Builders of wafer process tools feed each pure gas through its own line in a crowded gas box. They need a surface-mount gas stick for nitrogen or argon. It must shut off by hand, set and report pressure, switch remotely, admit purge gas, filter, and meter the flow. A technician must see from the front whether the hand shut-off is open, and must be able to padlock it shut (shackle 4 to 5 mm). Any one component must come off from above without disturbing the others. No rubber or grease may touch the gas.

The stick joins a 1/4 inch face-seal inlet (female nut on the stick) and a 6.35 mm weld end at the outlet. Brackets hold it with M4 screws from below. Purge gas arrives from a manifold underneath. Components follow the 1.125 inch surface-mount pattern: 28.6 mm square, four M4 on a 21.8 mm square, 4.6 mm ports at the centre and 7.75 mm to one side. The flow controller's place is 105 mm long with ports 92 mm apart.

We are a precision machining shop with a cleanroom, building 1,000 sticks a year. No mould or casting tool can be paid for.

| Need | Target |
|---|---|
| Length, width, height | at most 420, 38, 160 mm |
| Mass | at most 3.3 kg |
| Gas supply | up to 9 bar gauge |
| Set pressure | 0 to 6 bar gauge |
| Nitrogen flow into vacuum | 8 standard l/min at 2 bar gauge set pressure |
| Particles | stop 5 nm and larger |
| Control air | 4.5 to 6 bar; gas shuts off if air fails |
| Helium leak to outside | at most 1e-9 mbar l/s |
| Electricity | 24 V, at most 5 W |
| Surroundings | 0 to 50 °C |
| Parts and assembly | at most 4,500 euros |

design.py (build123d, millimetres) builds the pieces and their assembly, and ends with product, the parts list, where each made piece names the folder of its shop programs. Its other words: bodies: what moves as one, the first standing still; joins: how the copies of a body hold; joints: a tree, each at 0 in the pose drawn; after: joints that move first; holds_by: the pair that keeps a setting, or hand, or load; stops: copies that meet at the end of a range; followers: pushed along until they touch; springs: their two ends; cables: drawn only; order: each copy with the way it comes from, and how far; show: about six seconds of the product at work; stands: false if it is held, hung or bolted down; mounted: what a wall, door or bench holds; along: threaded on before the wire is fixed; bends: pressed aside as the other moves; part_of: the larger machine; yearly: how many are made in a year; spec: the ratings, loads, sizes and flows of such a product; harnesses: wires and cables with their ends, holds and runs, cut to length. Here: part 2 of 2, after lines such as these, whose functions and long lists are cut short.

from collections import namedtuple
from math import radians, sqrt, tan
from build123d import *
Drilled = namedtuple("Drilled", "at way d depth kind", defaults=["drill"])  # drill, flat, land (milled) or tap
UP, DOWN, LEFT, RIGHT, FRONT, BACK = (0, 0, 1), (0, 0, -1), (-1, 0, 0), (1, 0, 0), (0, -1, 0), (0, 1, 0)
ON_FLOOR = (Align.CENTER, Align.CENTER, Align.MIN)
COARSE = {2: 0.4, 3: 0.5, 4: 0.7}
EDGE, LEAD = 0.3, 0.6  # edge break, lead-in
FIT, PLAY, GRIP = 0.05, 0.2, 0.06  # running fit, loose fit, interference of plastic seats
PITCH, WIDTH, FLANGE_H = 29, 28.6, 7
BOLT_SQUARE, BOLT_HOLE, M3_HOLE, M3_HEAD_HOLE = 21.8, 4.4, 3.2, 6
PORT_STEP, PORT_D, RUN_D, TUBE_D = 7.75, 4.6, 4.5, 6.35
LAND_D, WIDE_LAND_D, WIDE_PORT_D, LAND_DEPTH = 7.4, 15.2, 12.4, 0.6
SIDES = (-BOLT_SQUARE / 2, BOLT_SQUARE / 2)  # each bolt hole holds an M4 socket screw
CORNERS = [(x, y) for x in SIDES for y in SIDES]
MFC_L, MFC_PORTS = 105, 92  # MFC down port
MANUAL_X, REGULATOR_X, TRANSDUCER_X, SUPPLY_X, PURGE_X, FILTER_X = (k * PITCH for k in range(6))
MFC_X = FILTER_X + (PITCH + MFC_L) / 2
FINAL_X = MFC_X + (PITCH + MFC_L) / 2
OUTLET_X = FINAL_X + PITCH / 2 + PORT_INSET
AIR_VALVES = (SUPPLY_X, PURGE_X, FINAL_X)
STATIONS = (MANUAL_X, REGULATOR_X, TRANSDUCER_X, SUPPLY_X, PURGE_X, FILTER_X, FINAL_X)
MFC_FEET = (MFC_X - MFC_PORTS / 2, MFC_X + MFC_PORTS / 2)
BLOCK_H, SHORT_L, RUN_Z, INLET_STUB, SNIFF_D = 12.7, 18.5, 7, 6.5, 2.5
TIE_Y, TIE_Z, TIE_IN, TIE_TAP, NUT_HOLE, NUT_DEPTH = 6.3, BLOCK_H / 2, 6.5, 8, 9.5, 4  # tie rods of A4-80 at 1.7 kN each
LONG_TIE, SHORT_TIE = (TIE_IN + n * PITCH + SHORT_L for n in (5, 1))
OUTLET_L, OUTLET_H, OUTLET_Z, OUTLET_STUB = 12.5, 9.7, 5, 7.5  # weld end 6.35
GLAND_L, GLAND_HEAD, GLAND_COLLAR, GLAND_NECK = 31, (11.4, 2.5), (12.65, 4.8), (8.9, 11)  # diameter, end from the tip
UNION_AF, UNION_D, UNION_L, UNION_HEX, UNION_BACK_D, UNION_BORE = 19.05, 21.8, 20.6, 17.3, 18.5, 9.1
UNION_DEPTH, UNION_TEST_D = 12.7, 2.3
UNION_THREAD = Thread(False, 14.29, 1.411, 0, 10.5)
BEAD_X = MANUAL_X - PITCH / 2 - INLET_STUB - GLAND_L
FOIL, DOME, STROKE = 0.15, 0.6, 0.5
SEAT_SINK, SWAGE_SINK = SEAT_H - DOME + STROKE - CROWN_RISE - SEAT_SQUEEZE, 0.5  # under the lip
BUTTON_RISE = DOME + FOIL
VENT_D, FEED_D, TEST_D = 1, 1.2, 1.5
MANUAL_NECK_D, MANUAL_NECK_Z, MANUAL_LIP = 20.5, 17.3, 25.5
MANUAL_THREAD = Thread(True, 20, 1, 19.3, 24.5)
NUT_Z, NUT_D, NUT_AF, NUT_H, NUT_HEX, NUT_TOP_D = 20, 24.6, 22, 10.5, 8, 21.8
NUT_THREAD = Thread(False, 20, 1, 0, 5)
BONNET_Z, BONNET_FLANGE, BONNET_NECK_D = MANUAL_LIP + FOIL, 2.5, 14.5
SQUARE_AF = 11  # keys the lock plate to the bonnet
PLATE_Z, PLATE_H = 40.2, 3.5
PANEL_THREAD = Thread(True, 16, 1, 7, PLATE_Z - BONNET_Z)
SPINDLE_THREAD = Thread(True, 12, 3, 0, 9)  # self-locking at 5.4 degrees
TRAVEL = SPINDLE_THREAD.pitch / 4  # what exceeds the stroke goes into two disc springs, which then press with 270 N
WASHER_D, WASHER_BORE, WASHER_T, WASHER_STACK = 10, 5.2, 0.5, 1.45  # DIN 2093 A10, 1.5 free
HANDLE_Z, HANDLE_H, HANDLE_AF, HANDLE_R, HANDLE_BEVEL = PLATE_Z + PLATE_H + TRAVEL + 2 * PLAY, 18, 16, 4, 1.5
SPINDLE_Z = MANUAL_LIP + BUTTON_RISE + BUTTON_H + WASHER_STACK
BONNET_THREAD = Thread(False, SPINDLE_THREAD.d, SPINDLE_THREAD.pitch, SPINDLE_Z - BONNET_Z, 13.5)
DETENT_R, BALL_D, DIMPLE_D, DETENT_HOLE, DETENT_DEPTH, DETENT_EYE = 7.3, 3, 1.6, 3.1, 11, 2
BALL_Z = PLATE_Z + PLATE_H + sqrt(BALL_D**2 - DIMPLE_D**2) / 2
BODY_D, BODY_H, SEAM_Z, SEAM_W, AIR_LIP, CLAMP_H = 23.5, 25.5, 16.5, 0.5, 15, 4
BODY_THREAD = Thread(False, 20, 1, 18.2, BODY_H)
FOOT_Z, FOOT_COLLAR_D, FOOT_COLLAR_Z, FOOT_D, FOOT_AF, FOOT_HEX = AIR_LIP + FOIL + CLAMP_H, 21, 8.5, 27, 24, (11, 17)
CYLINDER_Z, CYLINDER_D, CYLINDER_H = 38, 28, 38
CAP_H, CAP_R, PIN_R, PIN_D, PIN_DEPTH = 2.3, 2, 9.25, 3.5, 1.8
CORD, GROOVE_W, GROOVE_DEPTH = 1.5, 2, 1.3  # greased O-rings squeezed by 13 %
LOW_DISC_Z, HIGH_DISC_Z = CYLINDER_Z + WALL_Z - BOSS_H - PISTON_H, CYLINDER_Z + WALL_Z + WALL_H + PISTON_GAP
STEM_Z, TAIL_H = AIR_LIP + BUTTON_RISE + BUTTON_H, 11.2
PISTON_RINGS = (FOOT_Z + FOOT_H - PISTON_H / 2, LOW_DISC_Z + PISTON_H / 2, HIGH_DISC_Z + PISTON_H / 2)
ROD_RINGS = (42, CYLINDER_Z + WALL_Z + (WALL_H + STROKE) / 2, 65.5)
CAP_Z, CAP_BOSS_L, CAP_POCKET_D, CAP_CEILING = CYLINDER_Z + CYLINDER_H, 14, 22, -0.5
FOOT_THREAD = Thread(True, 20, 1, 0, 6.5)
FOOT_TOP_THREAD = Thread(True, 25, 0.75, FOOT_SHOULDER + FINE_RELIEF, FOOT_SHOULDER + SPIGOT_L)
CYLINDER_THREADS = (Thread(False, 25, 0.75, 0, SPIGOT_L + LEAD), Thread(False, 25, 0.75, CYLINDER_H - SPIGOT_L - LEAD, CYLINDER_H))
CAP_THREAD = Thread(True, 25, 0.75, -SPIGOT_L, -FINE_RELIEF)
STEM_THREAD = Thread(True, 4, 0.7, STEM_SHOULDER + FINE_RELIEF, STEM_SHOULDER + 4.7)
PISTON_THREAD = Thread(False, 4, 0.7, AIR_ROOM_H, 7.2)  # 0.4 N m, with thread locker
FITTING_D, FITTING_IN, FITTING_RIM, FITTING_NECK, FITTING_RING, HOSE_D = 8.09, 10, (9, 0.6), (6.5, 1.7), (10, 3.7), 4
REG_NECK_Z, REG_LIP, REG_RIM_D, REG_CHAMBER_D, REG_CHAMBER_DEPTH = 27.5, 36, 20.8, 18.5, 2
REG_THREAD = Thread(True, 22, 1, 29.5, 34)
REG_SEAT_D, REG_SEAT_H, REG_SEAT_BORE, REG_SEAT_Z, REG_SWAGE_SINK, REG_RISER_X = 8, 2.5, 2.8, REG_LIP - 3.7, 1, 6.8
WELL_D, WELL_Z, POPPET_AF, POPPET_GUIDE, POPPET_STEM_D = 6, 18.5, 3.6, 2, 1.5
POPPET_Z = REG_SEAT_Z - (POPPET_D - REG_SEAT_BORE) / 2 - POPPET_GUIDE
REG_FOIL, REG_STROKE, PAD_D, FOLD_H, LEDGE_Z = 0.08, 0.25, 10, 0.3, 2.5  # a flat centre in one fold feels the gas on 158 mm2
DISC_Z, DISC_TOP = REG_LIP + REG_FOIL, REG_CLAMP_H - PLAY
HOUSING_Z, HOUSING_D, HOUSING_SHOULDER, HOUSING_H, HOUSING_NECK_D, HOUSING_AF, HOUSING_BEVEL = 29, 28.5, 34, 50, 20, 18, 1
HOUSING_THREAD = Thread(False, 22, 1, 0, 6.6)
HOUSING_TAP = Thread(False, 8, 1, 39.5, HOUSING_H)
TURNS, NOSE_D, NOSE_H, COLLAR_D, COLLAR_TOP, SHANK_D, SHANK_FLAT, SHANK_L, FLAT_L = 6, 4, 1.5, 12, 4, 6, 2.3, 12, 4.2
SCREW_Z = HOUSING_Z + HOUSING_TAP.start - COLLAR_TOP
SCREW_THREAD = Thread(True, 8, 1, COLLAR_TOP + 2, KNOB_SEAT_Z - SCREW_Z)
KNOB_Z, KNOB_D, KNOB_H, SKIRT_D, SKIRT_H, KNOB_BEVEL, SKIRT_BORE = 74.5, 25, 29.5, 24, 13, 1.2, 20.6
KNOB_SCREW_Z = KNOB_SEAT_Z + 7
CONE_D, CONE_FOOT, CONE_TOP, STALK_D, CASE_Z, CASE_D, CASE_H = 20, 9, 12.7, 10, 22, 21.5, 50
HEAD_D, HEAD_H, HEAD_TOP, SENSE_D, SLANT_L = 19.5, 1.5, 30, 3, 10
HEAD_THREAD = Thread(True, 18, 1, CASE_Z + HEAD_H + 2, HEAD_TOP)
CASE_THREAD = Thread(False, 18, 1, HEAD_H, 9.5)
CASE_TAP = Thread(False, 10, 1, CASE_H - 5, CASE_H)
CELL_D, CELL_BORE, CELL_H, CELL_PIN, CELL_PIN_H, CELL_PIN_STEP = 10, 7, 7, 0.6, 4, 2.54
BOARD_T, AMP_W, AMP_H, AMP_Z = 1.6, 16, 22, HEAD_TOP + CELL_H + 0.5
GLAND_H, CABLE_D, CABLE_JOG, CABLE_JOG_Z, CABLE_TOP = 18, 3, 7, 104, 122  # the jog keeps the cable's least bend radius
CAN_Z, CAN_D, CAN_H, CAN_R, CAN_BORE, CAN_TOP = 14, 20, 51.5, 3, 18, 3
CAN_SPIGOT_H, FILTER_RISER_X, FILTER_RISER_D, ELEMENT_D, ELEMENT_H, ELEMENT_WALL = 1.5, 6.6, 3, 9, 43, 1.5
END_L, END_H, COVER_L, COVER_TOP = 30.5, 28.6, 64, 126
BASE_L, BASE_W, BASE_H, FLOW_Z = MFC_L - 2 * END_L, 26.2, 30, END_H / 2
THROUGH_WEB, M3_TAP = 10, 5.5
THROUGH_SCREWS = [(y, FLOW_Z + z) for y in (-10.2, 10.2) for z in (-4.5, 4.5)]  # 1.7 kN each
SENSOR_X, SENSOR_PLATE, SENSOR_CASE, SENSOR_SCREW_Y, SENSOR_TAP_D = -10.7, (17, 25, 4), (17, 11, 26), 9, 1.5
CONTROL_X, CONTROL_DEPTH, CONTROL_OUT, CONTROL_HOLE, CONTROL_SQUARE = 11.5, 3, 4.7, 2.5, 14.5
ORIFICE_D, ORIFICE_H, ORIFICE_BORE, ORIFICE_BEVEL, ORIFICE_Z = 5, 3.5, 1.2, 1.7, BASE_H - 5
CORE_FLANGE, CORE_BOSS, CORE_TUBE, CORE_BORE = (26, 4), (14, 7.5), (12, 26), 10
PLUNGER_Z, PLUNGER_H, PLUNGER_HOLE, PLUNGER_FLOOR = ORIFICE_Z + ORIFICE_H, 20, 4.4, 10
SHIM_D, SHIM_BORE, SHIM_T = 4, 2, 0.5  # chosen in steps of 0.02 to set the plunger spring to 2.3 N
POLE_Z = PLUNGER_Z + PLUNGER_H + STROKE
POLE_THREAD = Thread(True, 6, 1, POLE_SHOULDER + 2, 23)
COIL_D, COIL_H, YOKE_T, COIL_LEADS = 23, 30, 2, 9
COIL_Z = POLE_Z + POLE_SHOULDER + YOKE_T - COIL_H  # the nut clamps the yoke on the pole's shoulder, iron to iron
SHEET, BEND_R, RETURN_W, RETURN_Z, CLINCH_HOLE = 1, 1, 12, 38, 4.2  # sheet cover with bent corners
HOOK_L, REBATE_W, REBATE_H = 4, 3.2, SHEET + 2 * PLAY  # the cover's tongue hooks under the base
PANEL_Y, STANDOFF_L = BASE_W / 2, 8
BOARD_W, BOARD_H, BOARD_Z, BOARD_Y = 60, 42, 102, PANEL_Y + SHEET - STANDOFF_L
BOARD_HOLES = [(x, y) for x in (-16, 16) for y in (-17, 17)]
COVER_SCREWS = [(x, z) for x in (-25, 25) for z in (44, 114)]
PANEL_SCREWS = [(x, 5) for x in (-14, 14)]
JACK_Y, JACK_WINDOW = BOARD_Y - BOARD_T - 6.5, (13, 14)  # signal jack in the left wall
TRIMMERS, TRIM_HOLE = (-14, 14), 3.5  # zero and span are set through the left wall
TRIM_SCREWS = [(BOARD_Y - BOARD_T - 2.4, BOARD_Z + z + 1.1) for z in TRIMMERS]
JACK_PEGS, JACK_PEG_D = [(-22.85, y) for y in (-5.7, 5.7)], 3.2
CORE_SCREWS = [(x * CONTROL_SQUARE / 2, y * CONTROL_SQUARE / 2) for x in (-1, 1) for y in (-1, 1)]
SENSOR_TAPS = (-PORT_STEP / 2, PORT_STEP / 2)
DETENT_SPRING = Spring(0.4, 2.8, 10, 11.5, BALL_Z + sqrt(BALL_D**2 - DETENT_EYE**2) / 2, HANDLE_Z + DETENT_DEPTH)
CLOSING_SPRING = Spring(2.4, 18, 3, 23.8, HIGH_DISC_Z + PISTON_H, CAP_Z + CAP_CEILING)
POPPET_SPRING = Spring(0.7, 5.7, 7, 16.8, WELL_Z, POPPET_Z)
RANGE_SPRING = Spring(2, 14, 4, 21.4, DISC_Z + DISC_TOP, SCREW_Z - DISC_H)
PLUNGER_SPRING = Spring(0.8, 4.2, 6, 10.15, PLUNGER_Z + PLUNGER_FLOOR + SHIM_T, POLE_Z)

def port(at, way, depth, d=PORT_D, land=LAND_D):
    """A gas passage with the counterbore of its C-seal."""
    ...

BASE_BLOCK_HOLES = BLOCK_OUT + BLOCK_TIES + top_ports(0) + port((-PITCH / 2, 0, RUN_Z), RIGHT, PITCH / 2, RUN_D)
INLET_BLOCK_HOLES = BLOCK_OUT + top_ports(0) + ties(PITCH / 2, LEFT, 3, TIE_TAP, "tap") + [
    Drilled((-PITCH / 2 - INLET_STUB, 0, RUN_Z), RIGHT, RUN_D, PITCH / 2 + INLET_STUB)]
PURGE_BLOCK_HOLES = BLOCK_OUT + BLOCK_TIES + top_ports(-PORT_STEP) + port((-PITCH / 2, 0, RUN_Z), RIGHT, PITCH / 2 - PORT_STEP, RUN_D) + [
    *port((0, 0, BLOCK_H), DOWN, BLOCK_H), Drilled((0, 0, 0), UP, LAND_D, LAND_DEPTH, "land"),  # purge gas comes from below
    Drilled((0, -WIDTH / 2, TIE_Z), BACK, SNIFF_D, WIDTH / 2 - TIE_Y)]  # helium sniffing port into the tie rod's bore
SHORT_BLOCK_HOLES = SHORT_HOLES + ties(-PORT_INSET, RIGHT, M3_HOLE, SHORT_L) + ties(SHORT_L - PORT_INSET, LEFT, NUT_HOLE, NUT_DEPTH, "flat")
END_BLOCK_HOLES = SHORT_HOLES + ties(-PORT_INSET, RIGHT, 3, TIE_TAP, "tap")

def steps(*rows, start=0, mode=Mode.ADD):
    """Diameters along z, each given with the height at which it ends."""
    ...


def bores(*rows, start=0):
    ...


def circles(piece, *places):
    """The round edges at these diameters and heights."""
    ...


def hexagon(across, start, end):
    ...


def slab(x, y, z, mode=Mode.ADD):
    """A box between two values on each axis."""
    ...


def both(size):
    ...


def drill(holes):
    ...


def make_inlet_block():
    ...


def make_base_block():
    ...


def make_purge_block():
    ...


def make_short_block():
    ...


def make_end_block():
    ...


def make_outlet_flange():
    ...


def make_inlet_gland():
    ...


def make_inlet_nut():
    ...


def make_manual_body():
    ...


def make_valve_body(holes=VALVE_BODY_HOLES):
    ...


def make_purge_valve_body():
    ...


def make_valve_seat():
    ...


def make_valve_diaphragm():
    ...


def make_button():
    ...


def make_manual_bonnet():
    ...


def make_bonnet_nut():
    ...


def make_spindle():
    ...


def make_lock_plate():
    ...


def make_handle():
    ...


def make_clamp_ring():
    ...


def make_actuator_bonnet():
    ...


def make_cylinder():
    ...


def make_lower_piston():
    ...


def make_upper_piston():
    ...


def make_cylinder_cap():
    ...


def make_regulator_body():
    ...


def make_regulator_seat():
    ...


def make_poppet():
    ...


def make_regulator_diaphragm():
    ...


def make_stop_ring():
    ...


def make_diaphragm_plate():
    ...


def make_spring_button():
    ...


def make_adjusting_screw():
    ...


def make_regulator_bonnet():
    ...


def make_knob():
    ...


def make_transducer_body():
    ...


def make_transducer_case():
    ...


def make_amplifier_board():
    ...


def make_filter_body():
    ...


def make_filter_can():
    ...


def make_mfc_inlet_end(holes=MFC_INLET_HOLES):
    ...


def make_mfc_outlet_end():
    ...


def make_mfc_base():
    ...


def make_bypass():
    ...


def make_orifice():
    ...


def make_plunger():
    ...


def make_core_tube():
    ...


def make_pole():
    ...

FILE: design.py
def make_mfc_cover():
    bend, front, side, foot, tongue = BEND_R + SHEET, -WIDTH / 2, COVER_L / 2, END_H + PLAY, BASE_L - 2 * PLAY
    with BuildPart() as p:
        with BuildSketch(Plane.XY.offset(foot)):  # front, sides and their returns
            with Locations((0, (front + PANEL_Y) / 2)):
                RectangleRounded(COVER_L, PANEL_Y - front, bend)
                RectangleRounded(COVER_L - 2 * SHEET, PANEL_Y - front - 2 * SHEET, BEND_R, mode=Mode.SUBTRACT)
        extrude(amount=COVER_TOP - bend - foot)
        slab(both(COVER_L - 2 * RETURN_W), (0, WIDTH), (0, COVER_TOP), Mode.SUBTRACT)
        slab(both(COVER_L), (PANEL_Y - bend, WIDTH), (0, RETURN_Z), Mode.SUBTRACT)
        slab(both(tongue), (front, front + SHEET), (PLAY + bend, foot))  # tongue between the end blocks, and its hook
        with BuildSketch(Plane.XY.offset(PLAY + bend)):
            with Locations((0, front + SHEET / 2)):
                Rectangle(tongue, SHEET)
        revolve(axis=Axis((0, front + bend, PLAY + bend), RIGHT), revolution_arc=90)
        slab(both(tongue), (front + bend, front + HOOK_L), (PLAY, PLAY + SHEET))
        with BuildSketch(Plane.XY.offset(COVER_TOP - bend)):
            with Locations((0, front + SHEET / 2)):
                Rectangle(COVER_L - 2 * bend, SHEET)
        revolve(axis=Axis((0, front + bend, COVER_TOP - bend), LEFT), revolution_arc=90)
        slab(both(COVER_L - 2 * (SHEET + PLAY)), (front + bend, PANEL_Y - PLAY), (COVER_TOP - SHEET, COVER_TOP))
        for s in (-1, 1):
            slab((s * side, s * (side - SHEET)), (front + bend, PANEL_Y - bend), (COVER_TOP - bend, COVER_TOP))
        with Locations((-side, JACK_Y, BOARD_Z)):
            Box(2 * bend, *JACK_WINDOW, mode=Mode.SUBTRACT)
        drill([Drilled((x, PANEL_Y, z), FRONT, CLINCH_HOLE, SHEET, "flat") for x, z in COVER_SCREWS])
        drill([Drilled((-side, y, z), RIGHT, TRIM_HOLE, SHEET, "flat") for y, z in TRIM_SCREWS])
    return p.part


def make_back_panel():
    with BuildPart() as p:
        slab(both(COVER_L), (END_H + PLAY, COVER_TOP), (0, SHEET))
        slab(both(BASE_L - 2 * PLAY), (PLAY, COVER_TOP), (0, SHEET))
        with Locations(*COVER_SCREWS, *PANEL_SCREWS):
            Hole((M3_HOLE + PLAY) / 2)
        with Locations(*[(x, BOARD_Z + z) for x, z in BOARD_HOLES]):
            Hole(CLINCH_HOLE / 2)
    return p.part


def make_control_board():
    with BuildPart() as p:
        Box(BOARD_W, BOARD_H, BOARD_T, align=ON_FLOOR)
        with Locations(*BOARD_HOLES):
            Hole(M3_HOLE / 2)
        with Locations(*JACK_PEGS):
            Hole(JACK_PEG_D / 2)
    return p.part


# ---- Springs ----

def sleeve(*rows, bore=0, start=0):
    with BuildPart() as p:
        steps(*rows, start=start)
        if bore:
            bores((bore, rows[-1][1]), start=start)
    return p.part


def coil(spring):
    return sleeve((spring.outer, spring.top - spring.foot), bore=spring.outer - 2 * spring.wire)


def make_detent_spring():
    return coil(DETENT_SPRING)


def make_closing_spring():
    return coil(CLOSING_SPRING)


def make_poppet_spring():
    return coil(POPPET_SPRING)


def make_range_spring():
    return coil(RANGE_SPRING)


def make_plunger_spring():
    return coil(PLUNGER_SPRING)


# ---- Bought parts ----

def socket(across, top, depth):
    with BuildSketch(Plane.XY.offset(top)) as key:
        RegularPolygon(across / 2, 6, major_radius=False)
    extrude(key.sketch, -depth, mode=Mode.SUBTRACT)


def make_cap_screw(d, length):
    head, key = {3: (5.5, 2.5), 4: (7, 3)}[d]
    with BuildPart() as p:
        steps((d, 0), (head, d), start=-length)
        chamfer(circles(p, (head, d), (d, -length)), d / 10)
        socket(key, d, 0.55 * d)
    return p.part


def make_button_screw(length=6, head=(5.7, 1.65)):
    with BuildPart() as p:
        steps((3, 0), head, start=-length)
        fillet(circles(p, head), 1.4)
        socket(2, head[1], 1)
    return p.part


def make_set_screw(d, length):
    with BuildPart() as p:
        steps((d, 0), start=-length)
        chamfer(circles(p, (d, -length)), 0.12 * d)
        socket({2: 0.9, 4: 2}[d], 0, d / 2)
    return p.part


def make_nut(d, across, height):
    with BuildPart() as p:
        steps((1.2 * across, height))
        hexagon(across, 0, height)
        bores((d, height))
    return p.part


def make_disc_spring():
    height = WASHER_STACK / 2
    with BuildPart() as p:
        with BuildSketch(Plane.XZ):
            Polygon((WASHER_D / 2, 0), (WASHER_D / 2, WASHER_T), (WASHER_BORE / 2, height), (WASHER_BORE / 2, height - WASHER_T), align=None)
        revolve(axis=Axis.Z)
    return p.part


def make_c_seal(land, bore):
    """As squeezed between two counterbores."""
    with BuildPart() as p:
        add(sleeve((land - PLAY, LAND_DEPTH), bore=bore, start=-LAND_DEPTH))
        Torus((land - PLAY) / 2, LAND_DEPTH / 2, mode=Mode.SUBTRACT)
    return p.part


def make_o_ring(bore):
    return Torus((bore + CORD) / 2, CORD / 2)


def make_air_fitting():
    with BuildPart() as p:
        add(sleeve((FITTING_D, 0), FITTING_RIM, FITTING_NECK, FITTING_RING, bore=HOSE_D, start=-FITTING_IN))
        fillet(circles(p, FITTING_RING), LEAD)
    return p.part


def make_cable_gland():
    with BuildPart() as p:
        steps((CASE_TAP.d, 0), (15, 3.5), (10.4, 5.5), (13, 8), (14.6, 12.5), (13, GLAND_H), start=-7)
        fillet(circles(p, (13, GLAND_H)), 2.5)
        hexagon(13, 0, 3.5)
        hexagon(13.2, 8, 12.5)
        bores((CABLE_D, GLAND_H), start=-7)
    return p.part


def make_pressure_cell():
    with BuildPart() as p:
        steps((CELL_D, CELL_H))
        bores((CELL_BORE, CELL_H / 2))
        with Locations((0, -(BOARD_T + CELL_PIN) / 2, CELL_H)), GridLocations(CELL_PIN_STEP, 0, 4, 1):
            Box(CELL_PIN, CELL_PIN, CELL_PIN_H, align=ON_FLOOR)
    return p.part


def make_filter_element():
    # Gas leaves through the pores of the sintered wall, which is drawn solid
    with BuildPart() as p:
        steps((ELEMENT_D, ELEMENT_H))
        bores((ELEMENT_D - 2 * ELEMENT_WALL, ELEMENT_H - ELEMENT_WALL))
    return p.part


def make_flow_sensor():
    with BuildPart() as p:
        Box(*SENSOR_PLATE, align=ON_FLOOR)
        Box(*SENSOR_CASE, align=ON_FLOOR)
        drill([Drilled((0, y, 0), UP, M3_HOLE, SENSOR_PLATE[2], "flat") for y in (-SENSOR_SCREW_Y, SENSOR_SCREW_Y)])
        drill([h for x in SENSOR_TAPS for h in port((x, 0, 0), UP, SENSOR_CASE[2] / 2 + VENT_D, SENSOR_TAP_D)])
        drill([Drilled((SENSOR_TAPS[0], 0, SENSOR_CASE[2] / 2), RIGHT, VENT_D, PORT_STEP, "flat")])  # capillary
    return p.part


def make_solenoid_coil():
    with BuildPart() as p:
        steps((COIL_D, COIL_H))
        bores((CORE_TUBE[0] + PLAY, COIL_H - YOKE_T), (POLE_THREAD.d + 2 * PLAY, COIL_H))
    return p.part


# ---- Assembly ----

DECK = UNION_AF / 2 - RUN_Z + BLOCK_H  # the blocks' top face; the inlet nut hangs lowest


def at(x, z, y=0):
    return x, y, DECK + z


def on(x, z=0, y=0, way=UP):
    """A place over the blocks' top face, with the piece's z pointing this way."""
    return Plane(at(x, z, y), x_dir=BACK if way in (LEFT, RIGHT) else RIGHT, z_dir=way).location


TURNED = Rot(0, 0, 180)
LIPS = [(MANUAL_X, MANUAL_LIP), *[(x, AIR_LIP) for x in AIR_VALVES]]
TOP_SEALS = [*[x + dx for x in STATIONS for dx in (0, PORT_STEP)], PURGE_X - PORT_STEP, *MFC_FEET, OUTLET_X]
END_SEALS = [*[x + PITCH / 2 for x in STATIONS], FINAL_X - PITCH / 2]
TIE_ENDS = [(MFC_X - way[0] * (MFC_L / 2 - SHORT_L), y, way) for way in (RIGHT, LEFT) for y in (-TIE_Y, TIE_Y)]
VALVE_X, METER_X = MFC_X + CONTROL_X, MFC_X + SENSOR_X

if __name__ == "__main__":
    base_block, short_block, valve_body = make_base_block(), make_short_block(), make_valve_body()
    valve_seat, diaphragm, button, clamp_ring = make_valve_seat(), make_valve_diaphragm(), make_button(), make_clamp_ring()
    actuator_bonnet, cylinder, cap = make_actuator_bonnet(), make_cylinder(), make_cylinder_cap()
    lower_piston, upper_piston, closing_spring = make_lower_piston(), make_upper_piston(), make_closing_spring()
    piston_ring, rod_ring, fitting = make_o_ring(21), make_o_ring(5.5), make_air_fitting()
    seal, wide_seal = make_c_seal(LAND_D, PORT_D), make_c_seal(WIDE_LAND_D, WIDE_PORT_D)
    m4x12, m4x16, m4x35, m3x8, m3x60 = (make_cap_screw(*size) for size in ((4, 12), (4, 16), (4, 35), (3, 8), (3, 60)))
    long_tie, short_tie, tie_nut = sleeve((3, 0), start=-LONG_TIE), sleeve((3, 0), start=-SHORT_TIE), make_nut(3, 5.5, 2.4)
    panel_screw, standoff = make_button_screw(), sleeve((CLINCH_HOLE, STANDOFF_L), bore=3)
    clinch_nut = sleeve((CLINCH_HOLE, 0), (6.3, 1.5), bore=3, start=-0.9)
    assembly = Compound(children=[
        on(MANUAL_X, -BLOCK_H) * make_inlet_block(),  # Inlet block-1
        *[on(x, -BLOCK_H) * base_block for x in (REGULATOR_X, TRANSDUCER_X, SUPPLY_X, FILTER_X, FINAL_X)],  # Base block
        on(PURGE_X, -BLOCK_H) * make_purge_block(),  # Purge block-1
        on(MFC_FEET[0], -BLOCK_H) * short_block,  # Short block-1
        on(MFC_FEET[1], -BLOCK_H) * TURNED * short_block,  # Short block-2
        on(OUTLET_X, -BLOCK_H) * make_end_block(),  # End block-1
        *[on(x, TIE_Z - BLOCK_H, y, way) * long_tie for x, y, way in TIE_ENDS[:2]],  # Long tie rod
        *[on(x, TIE_Z - BLOCK_H, y, way) * short_tie for x, y, way in TIE_ENDS[2:]],  # Short tie rod
        *[on(x - way[0] * NUT_DEPTH, TIE_Z - BLOCK_H, y, way) * tie_nut for x, y, way in TIE_ENDS],  # Tie nut
        *[on(x, RUN_Z - BLOCK_H, way=RIGHT) * seal for x in END_SEALS],  # Block seal
        *[on(x) * seal for x in TOP_SEALS],  # Port seal
        on(BEAD_X, RUN_Z - BLOCK_H, way=RIGHT) * make_inlet_gland(),  # Inlet gland-1
        on(BEAD_X - UNION_DEPTH, RUN_Z - BLOCK_H, way=RIGHT) * make_inlet_nut(),  # Inlet nut-1
        on(OUTLET_X) * make_outlet_flange(),  # Outlet flange-1
        *[on(x + dx, FLANGE_H, y) * m4x12 for dx, y in CORNERS for x in STATIONS],  # Flange screw
        *[on(x, END_H, y) * m4x35 for x in MFC_FEET for y in SIDES],  # MFC screw
        *[on(OUTLET_X, OUTLET_H, y) * m4x16 for y in SIDES],  # Outlet screw

        on(MANUAL_X) * make_manual_body(),  # Manual body-1
        *[on(x) * valve_body for x in (SUPPLY_X, FINAL_X)],  # Valve body
        on(PURGE_X) * make_purge_valve_body(),  # Purge valve body-1
        *[on(x, lip - SEAT_SINK) * valve_seat for x, lip in LIPS],  # Valve seat
        *[on(x, lip) * diaphragm for x, lip in LIPS],  # Valve diaphragm
        *[on(x, lip + BUTTON_RISE) * button for x, lip in LIPS],  # Button
        on(MANUAL_X, BONNET_Z) * make_manual_bonnet(),  # Manual bonnet-1
        on(MANUAL_X, NUT_Z) * make_bonnet_nut(),  # Bonnet nut-1
        on(MANUAL_X, SPINDLE_Z) * make_spindle(),  # Spindle-1
        *[on(MANUAL_X, SPINDLE_Z - WASHER_STACK / 2, way=way) * make_disc_spring() for way in (DOWN, UP)],  # Disc spring
        on(MANUAL_X, PLATE_Z) * make_lock_plate(),  # Lock plate-1
        on(MANUAL_X, PLATE_Z + PLATE_H / 2, FIT - SQUARE_AF / 2 - 3, FRONT) * make_set_screw(2, 3),  # Plate set screw-1
        on(MANUAL_X, HANDLE_Z) * make_handle(),  # Handle-1
        on(MANUAL_X - DETENT_R, BALL_Z) * Sphere(BALL_D / 2),  # Detent ball-1
        on(MANUAL_X - DETENT_R, DETENT_SPRING.foot) * make_detent_spring(),  # Detent spring-1

        *[on(x, AIR_LIP + FOIL) * clamp_ring for x in AIR_VALVES],  # Clamp ring
        *[on(x, FOOT_Z) * actuator_bonnet for x in AIR_VALVES],  # Actuator bonnet
        *[on(x, CYLINDER_Z) * cylinder for x in AIR_VALVES],  # Cylinder
        *[on(x, STEM_Z) * lower_piston for x in AIR_VALVES],  # Lower piston
        *[on(x, HIGH_DISC_Z) * upper_piston for x in AIR_VALVES],  # Upper piston
        *[on(x, z) * piston_ring for z in PISTON_RINGS for x in AIR_VALVES],  # Large O-ring
        *[on(x, z) * rod_ring for z in ROD_RINGS for x in AIR_VALVES],  # Small O-ring
        *[on(x, CLOSING_SPRING.foot) * closing_spring for x in AIR_VALVES],  # Closing spring
        *[on(x, CAP_Z) * cap for x in AIR_VALVES],  # Cylinder cap
        *[on(x, CAP_Z + CAP_H) * fitting for x in AIR_VALVES],  # Air fitting

        on(REGULATOR_X) * make_regulator_body(),  # Regulator body-1
        on(REGULATOR_X, WELL_Z) * make_poppet_spring(),  # Poppet spring-1
        on(REGULATOR_X, POPPET_Z) * make_poppet(),  # Poppet-1
        on(REGULATOR_X, REG_SEAT_Z) * make_regulator_seat(),  # Regulator seat-1
        on(REGULATOR_X, REG_LIP) * make_regulator_diaphragm(),  # Regulator diaphragm-1
        on(REGULATOR_X, DISC_Z) * make_diaphragm_plate(),  # Diaphragm plate-1
        on(REGULATOR_X, DISC_Z) * make_stop_ring(),  # Stop ring-1
        on(REGULATOR_X, RANGE_SPRING.foot) * make_range_spring(),  # Range spring-1
        on(REGULATOR_X, SCREW_Z, way=DOWN) * make_spring_button(),  # Spring button-1
        on(REGULATOR_X, SCREW_Z) * make_adjusting_screw(),  # Adjusting screw-1
        on(REGULATOR_X, HOUSING_Z) * make_regulator_bonnet(),  # Regulator bonnet-1
        on(REGULATOR_X, KNOB_Z) * make_knob(),  # Knob-1
        on(REGULATOR_X, KNOB_SCREW_Z, SHANK_FLAT + 10, BACK) * make_set_screw(4, 10),  # Knob set screw-1

        on(TRANSDUCER_X) * make_transducer_body(),  # Transducer body-1
        on(TRANSDUCER_X, HEAD_TOP) * make_pressure_cell(),  # Pressure cell-1
        on(TRANSDUCER_X, AMP_Z + AMP_H / 2, BOARD_T / 2, FRONT) * make_amplifier_board(),  # Amplifier board-1
        on(TRANSDUCER_X, CASE_Z) * make_transducer_case(),  # Transducer case-1
        on(TRANSDUCER_X, CASE_Z + CASE_H) * make_cable_gland(),  # Cable gland-1
        on(FILTER_X) * make_filter_body(),  # Filter body-1
        on(FILTER_X, CAN_Z + CAN_SPIGOT_H) * make_filter_element(),  # Filter element-1
        on(FILTER_X, CAN_Z) * make_filter_can(),  # Filter can-1

        on(MFC_X) * make_mfc_base(),  # MFC base-1
        on(MFC_FEET[0]) * make_mfc_inlet_end(),  # MFC inlet end-1
        on(MFC_FEET[1]) * TURNED * make_mfc_outlet_end(),  # MFC outlet end-1
        *[on(MFC_X + x, FLOW_Z, way=RIGHT) * wide_seal for x in both(BASE_L)],  # Wide seal
        on(VALVE_X, BASE_H) * wide_seal,  # Wide seal-3
        *[on(MFC_X - BASE_L / 2 - THROUGH_WEB, z, y, LEFT) * m3x60 for y, z in THROUGH_SCREWS],  # Through screw
        on(MFC_X - BASE_L / 2 + LAND_DEPTH, FLOW_Z, way=RIGHT) * make_bypass(),  # Bypass-1
        *[on(METER_X + x, BASE_H) * seal for x in SENSOR_TAPS],  # Sensor seal
        on(METER_X, BASE_H) * make_flow_sensor(),  # Flow sensor-1
        *[on(METER_X, BASE_H + SENSOR_PLATE[2], y) * m3x8 for y in (-SENSOR_SCREW_Y, SENSOR_SCREW_Y)],  # Sensor screw
        on(VALVE_X, ORIFICE_Z) * make_orifice(),  # Orifice-1
        on(VALVE_X, PLUNGER_Z) * make_plunger(),  # Plunger-1
        on(VALVE_X, PLUNGER_Z + PLUNGER_FLOOR) * sleeve((SHIM_D, SHIM_T), bore=SHIM_BORE),  # Shim-1
        on(VALVE_X, PLUNGER_SPRING.foot) * make_plunger_spring(),  # Plunger spring-1
        on(VALVE_X, BASE_H) * make_core_tube(),  # Core tube-1
        on(VALVE_X, POLE_Z) * make_pole(),  # Pole-1
        *[on(VALVE_X + x, BASE_H + CORE_FLANGE[1], y) * m3x8 for x, y in CORE_SCREWS],  # Core screw
        on(VALVE_X, COIL_Z) * make_solenoid_coil(),  # Solenoid coil-1
        on(VALVE_X, COIL_Z + COIL_H) * make_nut(6, 10, 3),  # Coil nut-1
        on(MFC_X, 0, PANEL_Y + SHEET, FRONT) * make_back_panel(),  # Back panel-1
        *[on(MFC_X + x, BOARD_Z + z, PANEL_Y + SHEET, FRONT) * standoff for x, z in BOARD_HOLES],  # Standoff
        on(MFC_X, BOARD_Z, BOARD_Y, FRONT) * make_control_board(),  # Control board-1
        *[on(MFC_X + x, BOARD_Z + z, BOARD_Y - BOARD_T, FRONT) * panel_screw for x, z in BOARD_HOLES],  # Board screw
        *[on(MFC_X + x, z, PANEL_Y + SHEET, BACK) * panel_screw for x, z in PANEL_SCREWS],  # Panel screw
        on(MFC_X) * make_mfc_cover(),  # MFC cover-1
        *[on(MFC_X + x, z, PANEL_Y - SHEET, FRONT) * clinch_nut for x, z in COVER_SCREWS],  # Clinch nut
        *[on(MFC_X + x, z, PANEL_Y + SHEET, BACK) * panel_screw for x, z in COVER_SCREWS],  # Cover screw
    ])


# ---- Product ----

WETTED, STEEL, FERRITIC, ALLOY = "stainless steel 316L", "stainless steel 303", "stainless steel 430", "aluminium 6061-T6"
FOIL_ALLOY = "nickel alloy C-22"
BRIGHT, BLUE, GREY, PALE, RED = "stainless steel", "#1c78d0 anodised aluminium", "#b4b8ba anodised aluminium", "#b9dde8 paint", "#e32226 paint"


def made(name, material=WETTED, finish=BRIGHT, threads=(), holes=(), **more):
    cut = [(t.male, t.d, t.pitch, (0, 0, t.start), (0, 0, t.end)) for t in threads]
    cut += [(False, h.d, COARSE[h.d], h.at, Vector(h.at) + Vector(h.way) * h.depth) for h in holes if h.kind == "tap"]
    more["threads"] = [dict(zip(("male", "d", "pitch", "from", "to"), t)) for t in cut]
    return {name: {"folder": name.lower().replace(" ", "_"), "material": material, "finish": finish, **more}}


def bought(names, what, **more):
    return {name: {"bought": what, **more} for name in names.split(", ")}


def copies(name, count, first=1):
    return [f"{name}-{k}" for k in range(first, first + count)]


def put(what, way=UP, travel=60):
    return {"put": [what] if isinstance(what, str) else what, "from": way, "travel": travel}


def unit(name, inner, way=UP, travel=60):
    """Built aside, then fitted as one."""
    return [{"group": name, "steps": inner}, put("@" + name, way, travel)]


def sprung(copy, spring, x, under, over):
    return {"copy": copy, "from": [under, at(x, spring.foot)], "to": [over, at(x, spring.top)]}


def air_valve(k, body):
    return unit(f"air valve {k}", [
        put(body), put(f"Valve seat-{k + 1}"), put(f"Valve diaphragm-{k + 1}"), put(f"Clamp ring-{k}"), put(f"Button-{k + 1}"),
        put(f"Actuator bonnet-{k}"), put(f"Large O-ring-{k}"),
        *unit(f"cylinder {k}", [  # the pistons are screwed together while the rod can still be held
            put(f"Lower piston-{k}"), put(f"Small O-ring-{k}", DOWN), put([f"Large O-ring-{k + 3}", f"Small O-ring-{k + 3}"]), put(f"Cylinder-{k}"),
            *unit(f"upper piston {k}", [put(f"Upper piston-{k}"), put([f"Large O-ring-{k + 6}", f"Small O-ring-{k + 6}"])])]),
        put(f"Closing spring-{k}"), *unit(f"cap {k}", [put(f"Cylinder cap-{k}"), put(f"Air fitting-{k}")])])


ACTUATORS = list(zip((1, 2, 3), ("supply", "purge", "final"), AIR_VALVES))
FIRST_ROW = ["Base block-1", "Base block-2", "Base block-3", "Purge block-1", "Base block-4", "Short block-1"]
GAS_IN, GAS_OUT = at(BEAD_X + 2, RUN_Z - BLOCK_H), at(OUTLET_X + OUTLET_L / 2 + OUTLET_STUB - 1, OUTLET_Z)
CORES = (("1", "+24V", "red"), ("2", "PRESSURE", "white"), ("3", "GND", "black"))
FLOWING = {"handle": 0, "poppet": -REG_STROKE, "supply": 0, "purge": -STROKE, "control": STROKE, "final": 0}

product = {
    "name": "Surface-mount integrated gas stick",
    "yearly": 1000,
    "part_of": "gas box of a wafer process tool",
    "stands": False,
    "mounted": ["Inlet block-1", *FIRST_ROW, "Short block-2", "Base block-5", "End block-1"],  # each block is screwed down from below
    "pieces": {
        # Inlet nut, bonnet nut and actuator bonnets want silver on their threads only, and are plated whole
        **made("Inlet block", holes=INLET_BLOCK_HOLES), **made("Base block", holes=BASE_BLOCK_HOLES), **made("Purge block", holes=PURGE_BLOCK_HOLES),
        **made("Short block", holes=SHORT_BLOCK_HOLES), **made("End block", holes=END_BLOCK_HOLES),
        **made("Outlet flange"), **made("Inlet gland"), **made("Inlet nut", threads=[UNION_THREAD]),
        **made("Manual body", threads=[MANUAL_THREAD]), **made("Valve body", threads=[BODY_THREAD]), **made("Purge valve body", threads=[BODY_THREAD]),
        **made("Valve seat", "PCTFE", "white plastic"), **made("Valve diaphragm", FOIL_ALLOY, flexible=True), **made("Button", "polyimide", "brown plastic"),
        **made("Manual bonnet", STEEL, threads=[BONNET_THREAD, PANEL_THREAD]), **made("Bonnet nut", STEEL, threads=[NUT_THREAD]),
        **made("Spindle", STEEL, "silver", [SPINDLE_THREAD]), **made("Lock plate", ALLOY, BLUE), **made("Handle", ALLOY, BLUE),
        **made("Clamp ring", STEEL), **made("Actuator bonnet", STEEL, threads=[FOOT_THREAD, FOOT_TOP_THREAD]),
        **made("Cylinder", ALLOY, GREY, CYLINDER_THREADS), **made("Cylinder cap", ALLOY, GREY, [CAP_THREAD]),
        **made("Lower piston", ALLOY, GREY, [STEM_THREAD]), **made("Upper piston", ALLOY, GREY, [PISTON_THREAD]),
        **made("Regulator body", threads=[REG_THREAD]), **made("Regulator seat", "PCTFE", "white plastic"), **made("Poppet"),
        **made("Regulator diaphragm", FOIL_ALLOY, flexible=True), **made("Stop ring", STEEL), **made("Diaphragm plate", STEEL),
        **made("Spring button", "brass C360", "brass"), **made("Adjusting screw", STEEL, "silver", [SCREW_THREAD]),
        **made("Regulator bonnet", STEEL, threads=[HOUSING_THREAD, HOUSING_TAP]), **made("Knob", ALLOY, BLUE),
        **made("Transducer body", threads=[HEAD_THREAD]), **made("Transducer case", STEEL, threads=[CASE_THREAD, CASE_TAP]),
        **made("Filter body"), **made("Filter can"),
        **made("MFC base"), **made("MFC inlet end", finish=PALE), **made("MFC outlet end", finish=PALE), **made("Bypass"),
        **made("Orifice", "PCTFE", "white plastic"), **made("Plunger", FERRITIC), **made("Core tube"), **made("Pole", FERRITIC, threads=[POLE_THREAD]),
        **made("MFC cover", "aluminium 5052-H32", RED), **made("Back panel", "aluminium 5052-H32", RED),
        **made("Amplifier board", "FR4", "green plastic"), **made("Control board", "FR4", "green plastic"),
        **made("Closing spring", "spring steel", "steel"), **made("Range spring", "spring steel", "steel"),
        **made("Detent spring", "stainless steel 304"),
        **made("Poppet spring", "stainless steel 304"), **made("Plunger spring", "stainless steel 304"),
        **bought("Long tie rod", f"ROD M3x{LONG_TIE:g}", finish=BRIGHT), **bought("Short tie rod", f"ROD M3x{SHORT_TIE:g}", finish=BRIGHT),
        **bought("Tie nut", "ISO4032 M3", finish=BRIGHT), **bought("Coil nut", "ISO4035 M6", finish=BRIGHT),
        **bought("Flange screw", "ISO4762 M4x12", finish=BRIGHT), **bought("Outlet screw", "ISO4762 M4x16", finish=BRIGHT),
        **bought("MFC screw", "ISO4762 M4x35", finish=BRIGHT), **bought("Through screw", "ISO4762 M3x60", finish=BRIGHT),
        **bought("Sensor screw, Core screw", "ISO4762 M3x8", finish=BRIGHT), **bought("Board screw, Panel screw, Cover screw", "ISO7380 M3x6", finish=BRIGHT),
        **bought("Plate set screw", "ISO4026 M2x3"), **bought("Knob set screw", "ISO4026 M4x10"),
        **bought("Disc spring", "disc spring DIN 2093 A10, 10 x 5.2 x 0.5", material="spring steel", finish="steel", grams=0.2, flexible=True),
        **bought("Detent ball", "BALL 3"), **bought("Standoff", "STANDOFF M3x8"), **bought("Clinch nut", "CLINCH M3"),
        **bought("Large O-ring", "ORING 21x1.5", material="rubber FKM"), **bought("Small O-ring", "ORING 5.5x1.5", material="rubber FKM"),
        **bought("Block seal, Port seal, Sensor seal", "metal C-seal 7.2 x 4.6, 1.6 free", material=WETTED, finish=BRIGHT, grams=0.2),
        **bought("Wide seal", "metal C-seal 15 x 12.4, 1.6 free", material=WETTED, finish=BRIGHT, grams=0.5),
        **bought("Shim", "shim washer 2 x 4 x 0.5", material=WETTED, finish=BRIGHT, grams=0.04),
        **bought("Air fitting", "push-in cartridge for 4 mm air hose", material="acetal (POM)", finish="#1e96d8 plastic", grams=1.5),
        **bought("Cable gland", "GLAND M10", finish=BRIGHT),
        **bought("Pressure cell", "weld-on pressure sensor cell 10 bar, 5 kohm bridge, 20 mV/V", material=WETTED, finish=BRIGHT, grams=3),
        **bought("Filter element", "porous sintered filter element 9 x 43, 3 nm, closed end", material=WETTED, finish="steel", grams=8),
        **bought("Flow sensor", "capillary thermal flow sensor cell 2 x 300 ohm 5 V 0.04 W, with leads", material=WETTED, finish=BRIGHT, grams=25),
        **bought("Solenoid coil", "proportional solenoid coil 24 V 3 W in steel yoke, with leads", finish="black plastic", grams=60),
    },
    "bodies": {
        "frame": ["Inlet block-1"],
        "nut": ["Inlet nut-1"],
        "handle": ["Handle-1", "Spindle-1"],
        "button": ["Button-1", *copies("Disc spring", 2)],  # these don't turn with the spindle
        "ball": ["Detent ball-1"],
        "knob": ["Knob-1", "Knob set screw-1", "Adjusting screw-1", "Spring button-1"],  # the button only slides
        "poppet": ["Poppet-1", "Diaphragm plate-1"],
        "plunger": ["Plunger-1", "Shim-1"],
        **{name: [f"Lower piston-{k}", f"Upper piston-{k}", f"Button-{k + 1}", f"Large O-ring-{k + 3}", f"Large O-ring-{k + 6}",
                  *[f"Small O-ring-{k + n}" for n in (0, 3, 6)]] for k, name, x in ACTUATORS},
    },
    "joins": [
        ["Inlet gland-1", "Inlet block-1", "weld"],  # orbital butt weld; the others are laser welds
        ["Filter element-1", "Filter body-1", "weld"], ["Filter can-1", "Filter body-1", "weld"],
        ["Pressure cell-1", "Transducer body-1", "weld"], ["Pole-1", "Core tube-1", "weld"],
        ["Amplifier board-1", "Pressure cell-1", "solder"],
        ["Handle-1", "Spindle-1", "press"],  # onto the knurl, with the spindle set to its closing load and the wing at the rear lug
        # The walls round the seats and the orifice are swaged inward, and drawn as machined
        *[[f"Valve seat-{k}", body, "crimp"] for k, body in enumerate(("Manual body-1", "Valve body-1", "Purge valve body-1", "Valve body-2"), 1)],
        ["Regulator seat-1", "Regulator body-1", "crimp"], ["Orifice-1", "MFC base-1", "crimp"], ["Bypass-1", "MFC base-1", "press"],
        *[[f"Air fitting-{k}", f"Cylinder cap-{k}", "press"] for k in (1, 2, 3)],  # the cartridge's barbs are drawn smooth
        *[[c, "Back panel-1", "press"] for c in copies("Standoff", 4)], *[[c, "MFC cover-1", "press"] for c in copies("Clinch nut", 4)],
    ],
    "joints": [
        {"name": "union", "type": "turn-slide", "on": "frame", "moves": "nut", "at": at(BEAD_X, RUN_Z - BLOCK_H), "axis": RIGHT,
         "range": [0, GLAND_L + INLET_STUB + UNION_DEPTH - UNION_L]},
        {"name": "handle", "type": "screw", "on": "frame", "moves": "handle", "at": at(MANUAL_X, SPINDLE_Z), "axis": UP,
         "pitch": SPINDLE_THREAD.pitch, "range": [-90, 0], "holds_by": ["Detent ball-1", "Lock plate-1"]},
        {"name": "overtravel", "type": "slide", "on": "handle", "moves": "button", "at": at(MANUAL_X, SPINDLE_Z), "axis": UP, "range": [0, TRAVEL - STROKE]},
        {"name": "detent", "type": "slide", "on": "handle", "moves": "ball", "at": at(MANUAL_X - DETENT_R, BALL_Z), "axis": UP, "range": [0, 1]},
        {"name": "knob", "type": "screw", "on": "frame", "moves": "knob", "at": at(REGULATOR_X, SCREW_Z), "axis": UP,
         "pitch": SCREW_THREAD.pitch, "range": [-360 * TURNS, 0]},
        {"name": "poppet", "type": "slide", "on": "frame", "moves": "poppet", "at": at(REGULATOR_X, POPPET_Z), "axis": UP, "range": [-REG_STROKE, 0], "holds_by": "load"},
        {"name": "control", "type": "slide", "on": "frame", "moves": "plunger", "at": at(VALVE_X, PLUNGER_Z), "axis": UP, "range": [0, STROKE]},
        *[{"name": name, "type": "slide", "on": "frame", "moves": name, "at": at(x, LOW_DISC_Z), "axis": UP, "range": [-STROKE, 0], "holds_by": "load"}
          for k, name, x in ACTUATORS],
    ],
    "stops": [
        *[{"joint": "handle", "at": angle, "between": ["Handle-1", "Lock plate-1"]} for angle in (-90, 0)],
        {"joint": "knob", "at": 0, "between": ["Adjusting screw-1", "Regulator bonnet-1"]},
        {"joint": "knob", "at": -360 * TURNS, "between": ["Knob-1", "Regulator bonnet-1"]},
        {"joint": "poppet", "at": 0, "between": ["Poppet-1", "Regulator seat-1"]},
        {"joint": "poppet", "at": -REG_STROKE, "between": ["Diaphragm plate-1", "Stop ring-1"]},
        {"joint": "control", "at": 0, "between": ["Plunger-1", "Orifice-1"]},
        {"joint": "control", "at": STROKE, "between": ["Plunger-1", "Pole-1"]},
        *[{"joint": name, "at": 0, "between": [f"Lower piston-{k}", f"Cylinder-{k}"]} for k, name, x in ACTUATORS],
    ],
    "followers": [{"joint": "detent", "between": ["Detent ball-1", "Lock plate-1"], "toward": -1},
                  {"joint": "overtravel", "between": ["Button-1", "Valve seat-1"], "toward": -1}],  # the diaphragm lies between these two
    "bends": [*[[f"Valve diaphragm-{k}", f"Button-{k}"] for k in (1, 2, 3, 4)], ["Regulator diaphragm-1", "Diaphragm plate-1"],
              ["Disc spring-2", "Spindle-1"]],
    "springs": [
        sprung("Detent spring-1", DETENT_SPRING, MANUAL_X - DETENT_R, "ball", "handle"),
        sprung("Poppet spring-1", POPPET_SPRING, REGULATOR_X, "frame", "poppet"),
        sprung("Range spring-1", RANGE_SPRING, REGULATOR_X, "poppet", "knob"),
        sprung("Plunger spring-1", PLUNGER_SPRING, VALVE_X, "plunger", "frame"),
        *[sprung(f"Closing spring-{k}", CLOSING_SPRING, x, name, "frame") for k, name, x in ACTUATORS],
    ],

    "harnesses": [
        {"name": "Transducer cable", "after": "Amplifier board-1",
         "ends": {"board": {"board": "Amplifier board-1", "ref": "J1"},
                  "jacket": {"by": "strip", "at": at(TRANSDUCER_X, CASE_Z + CASE_TAP.start - CABLE_D), "along": UP},
                  "tool": {"by": "open", "at": at(TRANSDUCER_X + CABLE_JOG, CABLE_TOP), "out": DOWN}},
         "holds": {"gland": {"by": "Cable gland-1", "after": "Cable gland-1", "at": at(TRANSDUCER_X, CASE_Z + CASE_H + GLAND_H / 2), "along": UP}},
         "runs": [["board", 15, "jacket", 17, "gland"],
                  {"via": ["gland", 43, at(TRANSDUCER_X, CABLE_JOG_Z - CABLE_D), at(TRANSDUCER_X + CABLE_JOG, CABLE_JOG_Z + CABLE_D), "tool"], "dressed": True}],
         "wires": [[net, f"board.{k}", f"jacket.{k}", f"AWG28 {colour}", 0.01] for k, net, colour in CORES],
         "cables": [{"kind": "3x0.08 black cable", "d": CABLE_D, "from": "jacket", "to": "tool",
                     "cores": [[net, k, k, colour, 0.01] for k, net, colour in CORES]}]},
        {"name": "Sensor leads", "after": "Panel screw-1",
         "ends": {"board": {"board": "Control board-1", "ref": "J2"},
                  "sensor": {"on": "Flow sensor-1", "by": "lead", "at": at(METER_X, BASE_H + SENSOR_CASE[2]), "out": UP, "row": RIGHT}},
         "runs": [["board", 27, "sensor"]],
         "wires": [[net, f"board.{k}", f"sensor.{k}", f"AWG28 PTFE {colour}", 0.01]
                   for k, net, colour in ((1, "+5V", "red"), (2, "SENSE", "white"), (3, "GND", "black"))]},
        {"name": "Coil leads", "after": "Panel screw-1",
         "ends": {"board": {"board": "Control board-1", "ref": "J3"},
                  "coil": {"on": "Solenoid coil-1", "by": "lead", "at": at(VALVE_X - COIL_LEADS, COIL_Z + COIL_H), "out": UP, "row": RIGHT}},
         "runs": [["board", 15, "coil"]],
         "wires": [["VIN", "board.1", "coil.1", "AWG28 PTFE red", 0.13], ["COIL", "board.2", "coil.2", "AWG28 PTFE blue", 0.13]]},
    ],
    "order": [
        put("Inlet block-1"), *unit("inlet", [put("Inlet gland-1"), put("Inlet nut-1", RIGHT)], LEFT),
        put(copies("Long tie rod", 2), RIGHT),
        *[put(c, RIGHT, LONG_TIE) for k, name in enumerate(FIRST_ROW, 1) for c in (f"Block seal-{k}", name)],
        put(copies("Tie nut", 2), RIGHT),
        *unit("outlet row", [put("End block-1"), *[put(c, LEFT) for c in (
            copies("Short tie rod", 2), "Block seal-7", "Base block-5", "Block seal-8", "Short block-2", copies("Tie nut", 2, 3))]]),
        put(copies("Port seal", len(TOP_SEALS))),
        *unit("manual valve", [
            put("Manual body-1"), put("Valve seat-1"), put("Valve diaphragm-1"),
            *unit("manual bonnet", [put("Manual bonnet-1"), *[put(c, DOWN) for c in ("Spindle-1", "Disc spring-2", "Disc spring-1", "Button-1")]]),
            put("Bonnet nut-1"), put("Lock plate-1"), put("Plate set screw-1", FRONT),
            *unit("grip", [put("Handle-1"), put("Detent spring-1", DOWN), put("Detent ball-1", DOWN)])]),
        *unit("regulator", [
            *[put(name + "-1") for name in ("Regulator body", "Poppet spring", "Poppet", "Regulator seat", "Regulator diaphragm",
                                            "Stop ring", "Diaphragm plate", "Range spring", "Spring button")],
            *unit("regulator bonnet", [put("Regulator bonnet-1"), put("Adjusting screw-1", DOWN, 80)]),
            put("Knob-1"), put("Knob set screw-1", BACK)]),
        *unit("transducer", [put(name + "-1") for name in ("Transducer body", "Pressure cell", "Amplifier board", "Transducer case", "Cable gland")]),
        *air_valve(1, "Valve body-1"), *air_valve(2, "Purge valve body-1"), *air_valve(3, "Valve body-2"),
        *unit("filter", [put("Filter body-1"), put("Filter element-1"), put("Filter can-1")]),
        *[{"put": copies("Flange screw", 7, 7 * k + 1), "path": [[0, 0, 12.3], [0, 3 * CORNERS[k][1], 0]]} for k in (0, 3, 1, 2)],  # crosswise
        *unit("flow controller", [
            put("MFC base-1"), put("Bypass-1", LEFT), put("Orifice-1"), put("Wide seal-1", LEFT), put("MFC inlet end-1", LEFT),
            put("Wide seal-2", RIGHT), put("MFC outlet end-1", RIGHT), put(copies("Through screw", 4), LEFT, 90),
            put([*copies("Sensor seal", 2), "Wide seal-3"]), put("Flow sensor-1"), put(copies("Sensor screw", 2)),
            put("Plunger-1"), put("Shim-1"), put("Plunger spring-1"), *unit("core", [put("Core tube-1"), put("Pole-1")]),
            put(copies("Core screw", 4)), put("Solenoid coil-1"), put("Coil nut-1"),
            *unit("back", [put("Back panel-1"), put(copies("Standoff", 4), BACK), put("Control board-1", FRONT), put(copies("Board screw", 4), FRONT)], BACK),
            put(copies("Panel screw", 2), BACK),
            {"group": "cover", "steps": [put("MFC cover-1"), {"put": copies("Clinch nut", 4), "path": [[0, -5, 0], [0, 0, -COVER_TOP]]}]},
            {"put": ["@cover"], "path": [[0, SHEET - HOOK_L, 0], [0, 0, COVER_TOP + 5]]},
            put(copies("Cover screw", 4), BACK)], UP, COVER_TOP),
        put("Outlet flange-1"), put([*copies("MFC screw", 4), *copies("Outlet screw", 2)], UP, COVER_TOP),
    ],
    "show": [
        {"move": {"handle": -90, "supply": -STROKE, "purge": -STROKE, "final": -STROKE}, "seconds": 1.2},
        {"move": {"handle": 0}, "seconds": 1.2},
        {"move": {"knob": -180 * TURNS, "poppet": -REG_STROKE}, "seconds": 2.5},
        {"move": {"supply": 0, "final": 0, "control": STROKE}, "seconds": 1},
    ],
    "spec": {
        "size": [380, None, 141], "grams": 2900, "volts": 24, "watts": 4, "bar": 10.3, "range_c": [-10, 60], "meets": ["N2", "Ar"],
        "wetted": [name + "-1" for name in (
            "Inlet gland", "Inlet block", "Base block", "Purge block", "Short block", "End block", "Outlet flange", "Port seal", "Manual body",
            "Valve body", "Purge valve body", "Valve seat", "Valve diaphragm", "Regulator body", "Poppet", "Poppet spring", "Regulator seat",
            "Regulator diaphragm", "Transducer body", "Pressure cell", "Filter body", "Filter element", "Filter can", "MFC inlet end",
            "MFC outlet end", "MFC base", "Bypass", "Flow sensor", "Orifice", "Plunger", "Shim", "Plunger spring", "Core tube", "Pole")],
        "mates": [
            ["Inlet nut-1", "face seal 1/4 female", at(BEAD_X, RUN_Z - BLOCK_H), LEFT],
            ["Outlet flange-1", "weld end 6.35", at(OUTLET_X + OUTLET_L / 2 + OUTLET_STUB, OUTLET_Z), RIGHT],
            *[[name, "surface mount 1.125 base", at(x, 0), UP] for name, x in (("Inlet block-1", MANUAL_X), ("Base block-1", REGULATOR_X), ("Purge block-1", PURGE_X))],
            *[[name + " body-1", "surface mount 1.125 part", at(x, 0), DOWN]
              for name, x in zip(("Manual", "Regulator", "Transducer", "Valve", "Purge valve", "Filter"), STATIONS)],
            ["MFC inlet end-1", "MFC down port", at(MFC_X, 0), DOWN], ["Short block-1", "MFC down port base", at(MFC_X, 0), UP],
        ],
        "flows": [{"of": "nitrogen", "bar": 10.3, "in": GAS_IN, "out": GAS_OUT, "open": FLOWING, "shut": {**FLOWING, "handle": -90}},
                  {"of": "nitrogen", "bar": 10.3, "in": at(PURGE_X, 2 - BLOCK_H), "out": GAS_OUT, "open": {**FLOWING, "purge": 0}, "shut": FLOWING}],
        "work": [{"drive": name, "by": "fluid", "out": name, "travel": STROKE, "rated": 300} for k, name, x in ACTUATORS],  # two pistons at 4.2 bar
        "loads": [*[{"in": name, "bar": 10.3} for name in ("Filter can-1", "Core tube-1")], {"in": "Cylinder-1", "bar": 6.2}],
    },
}
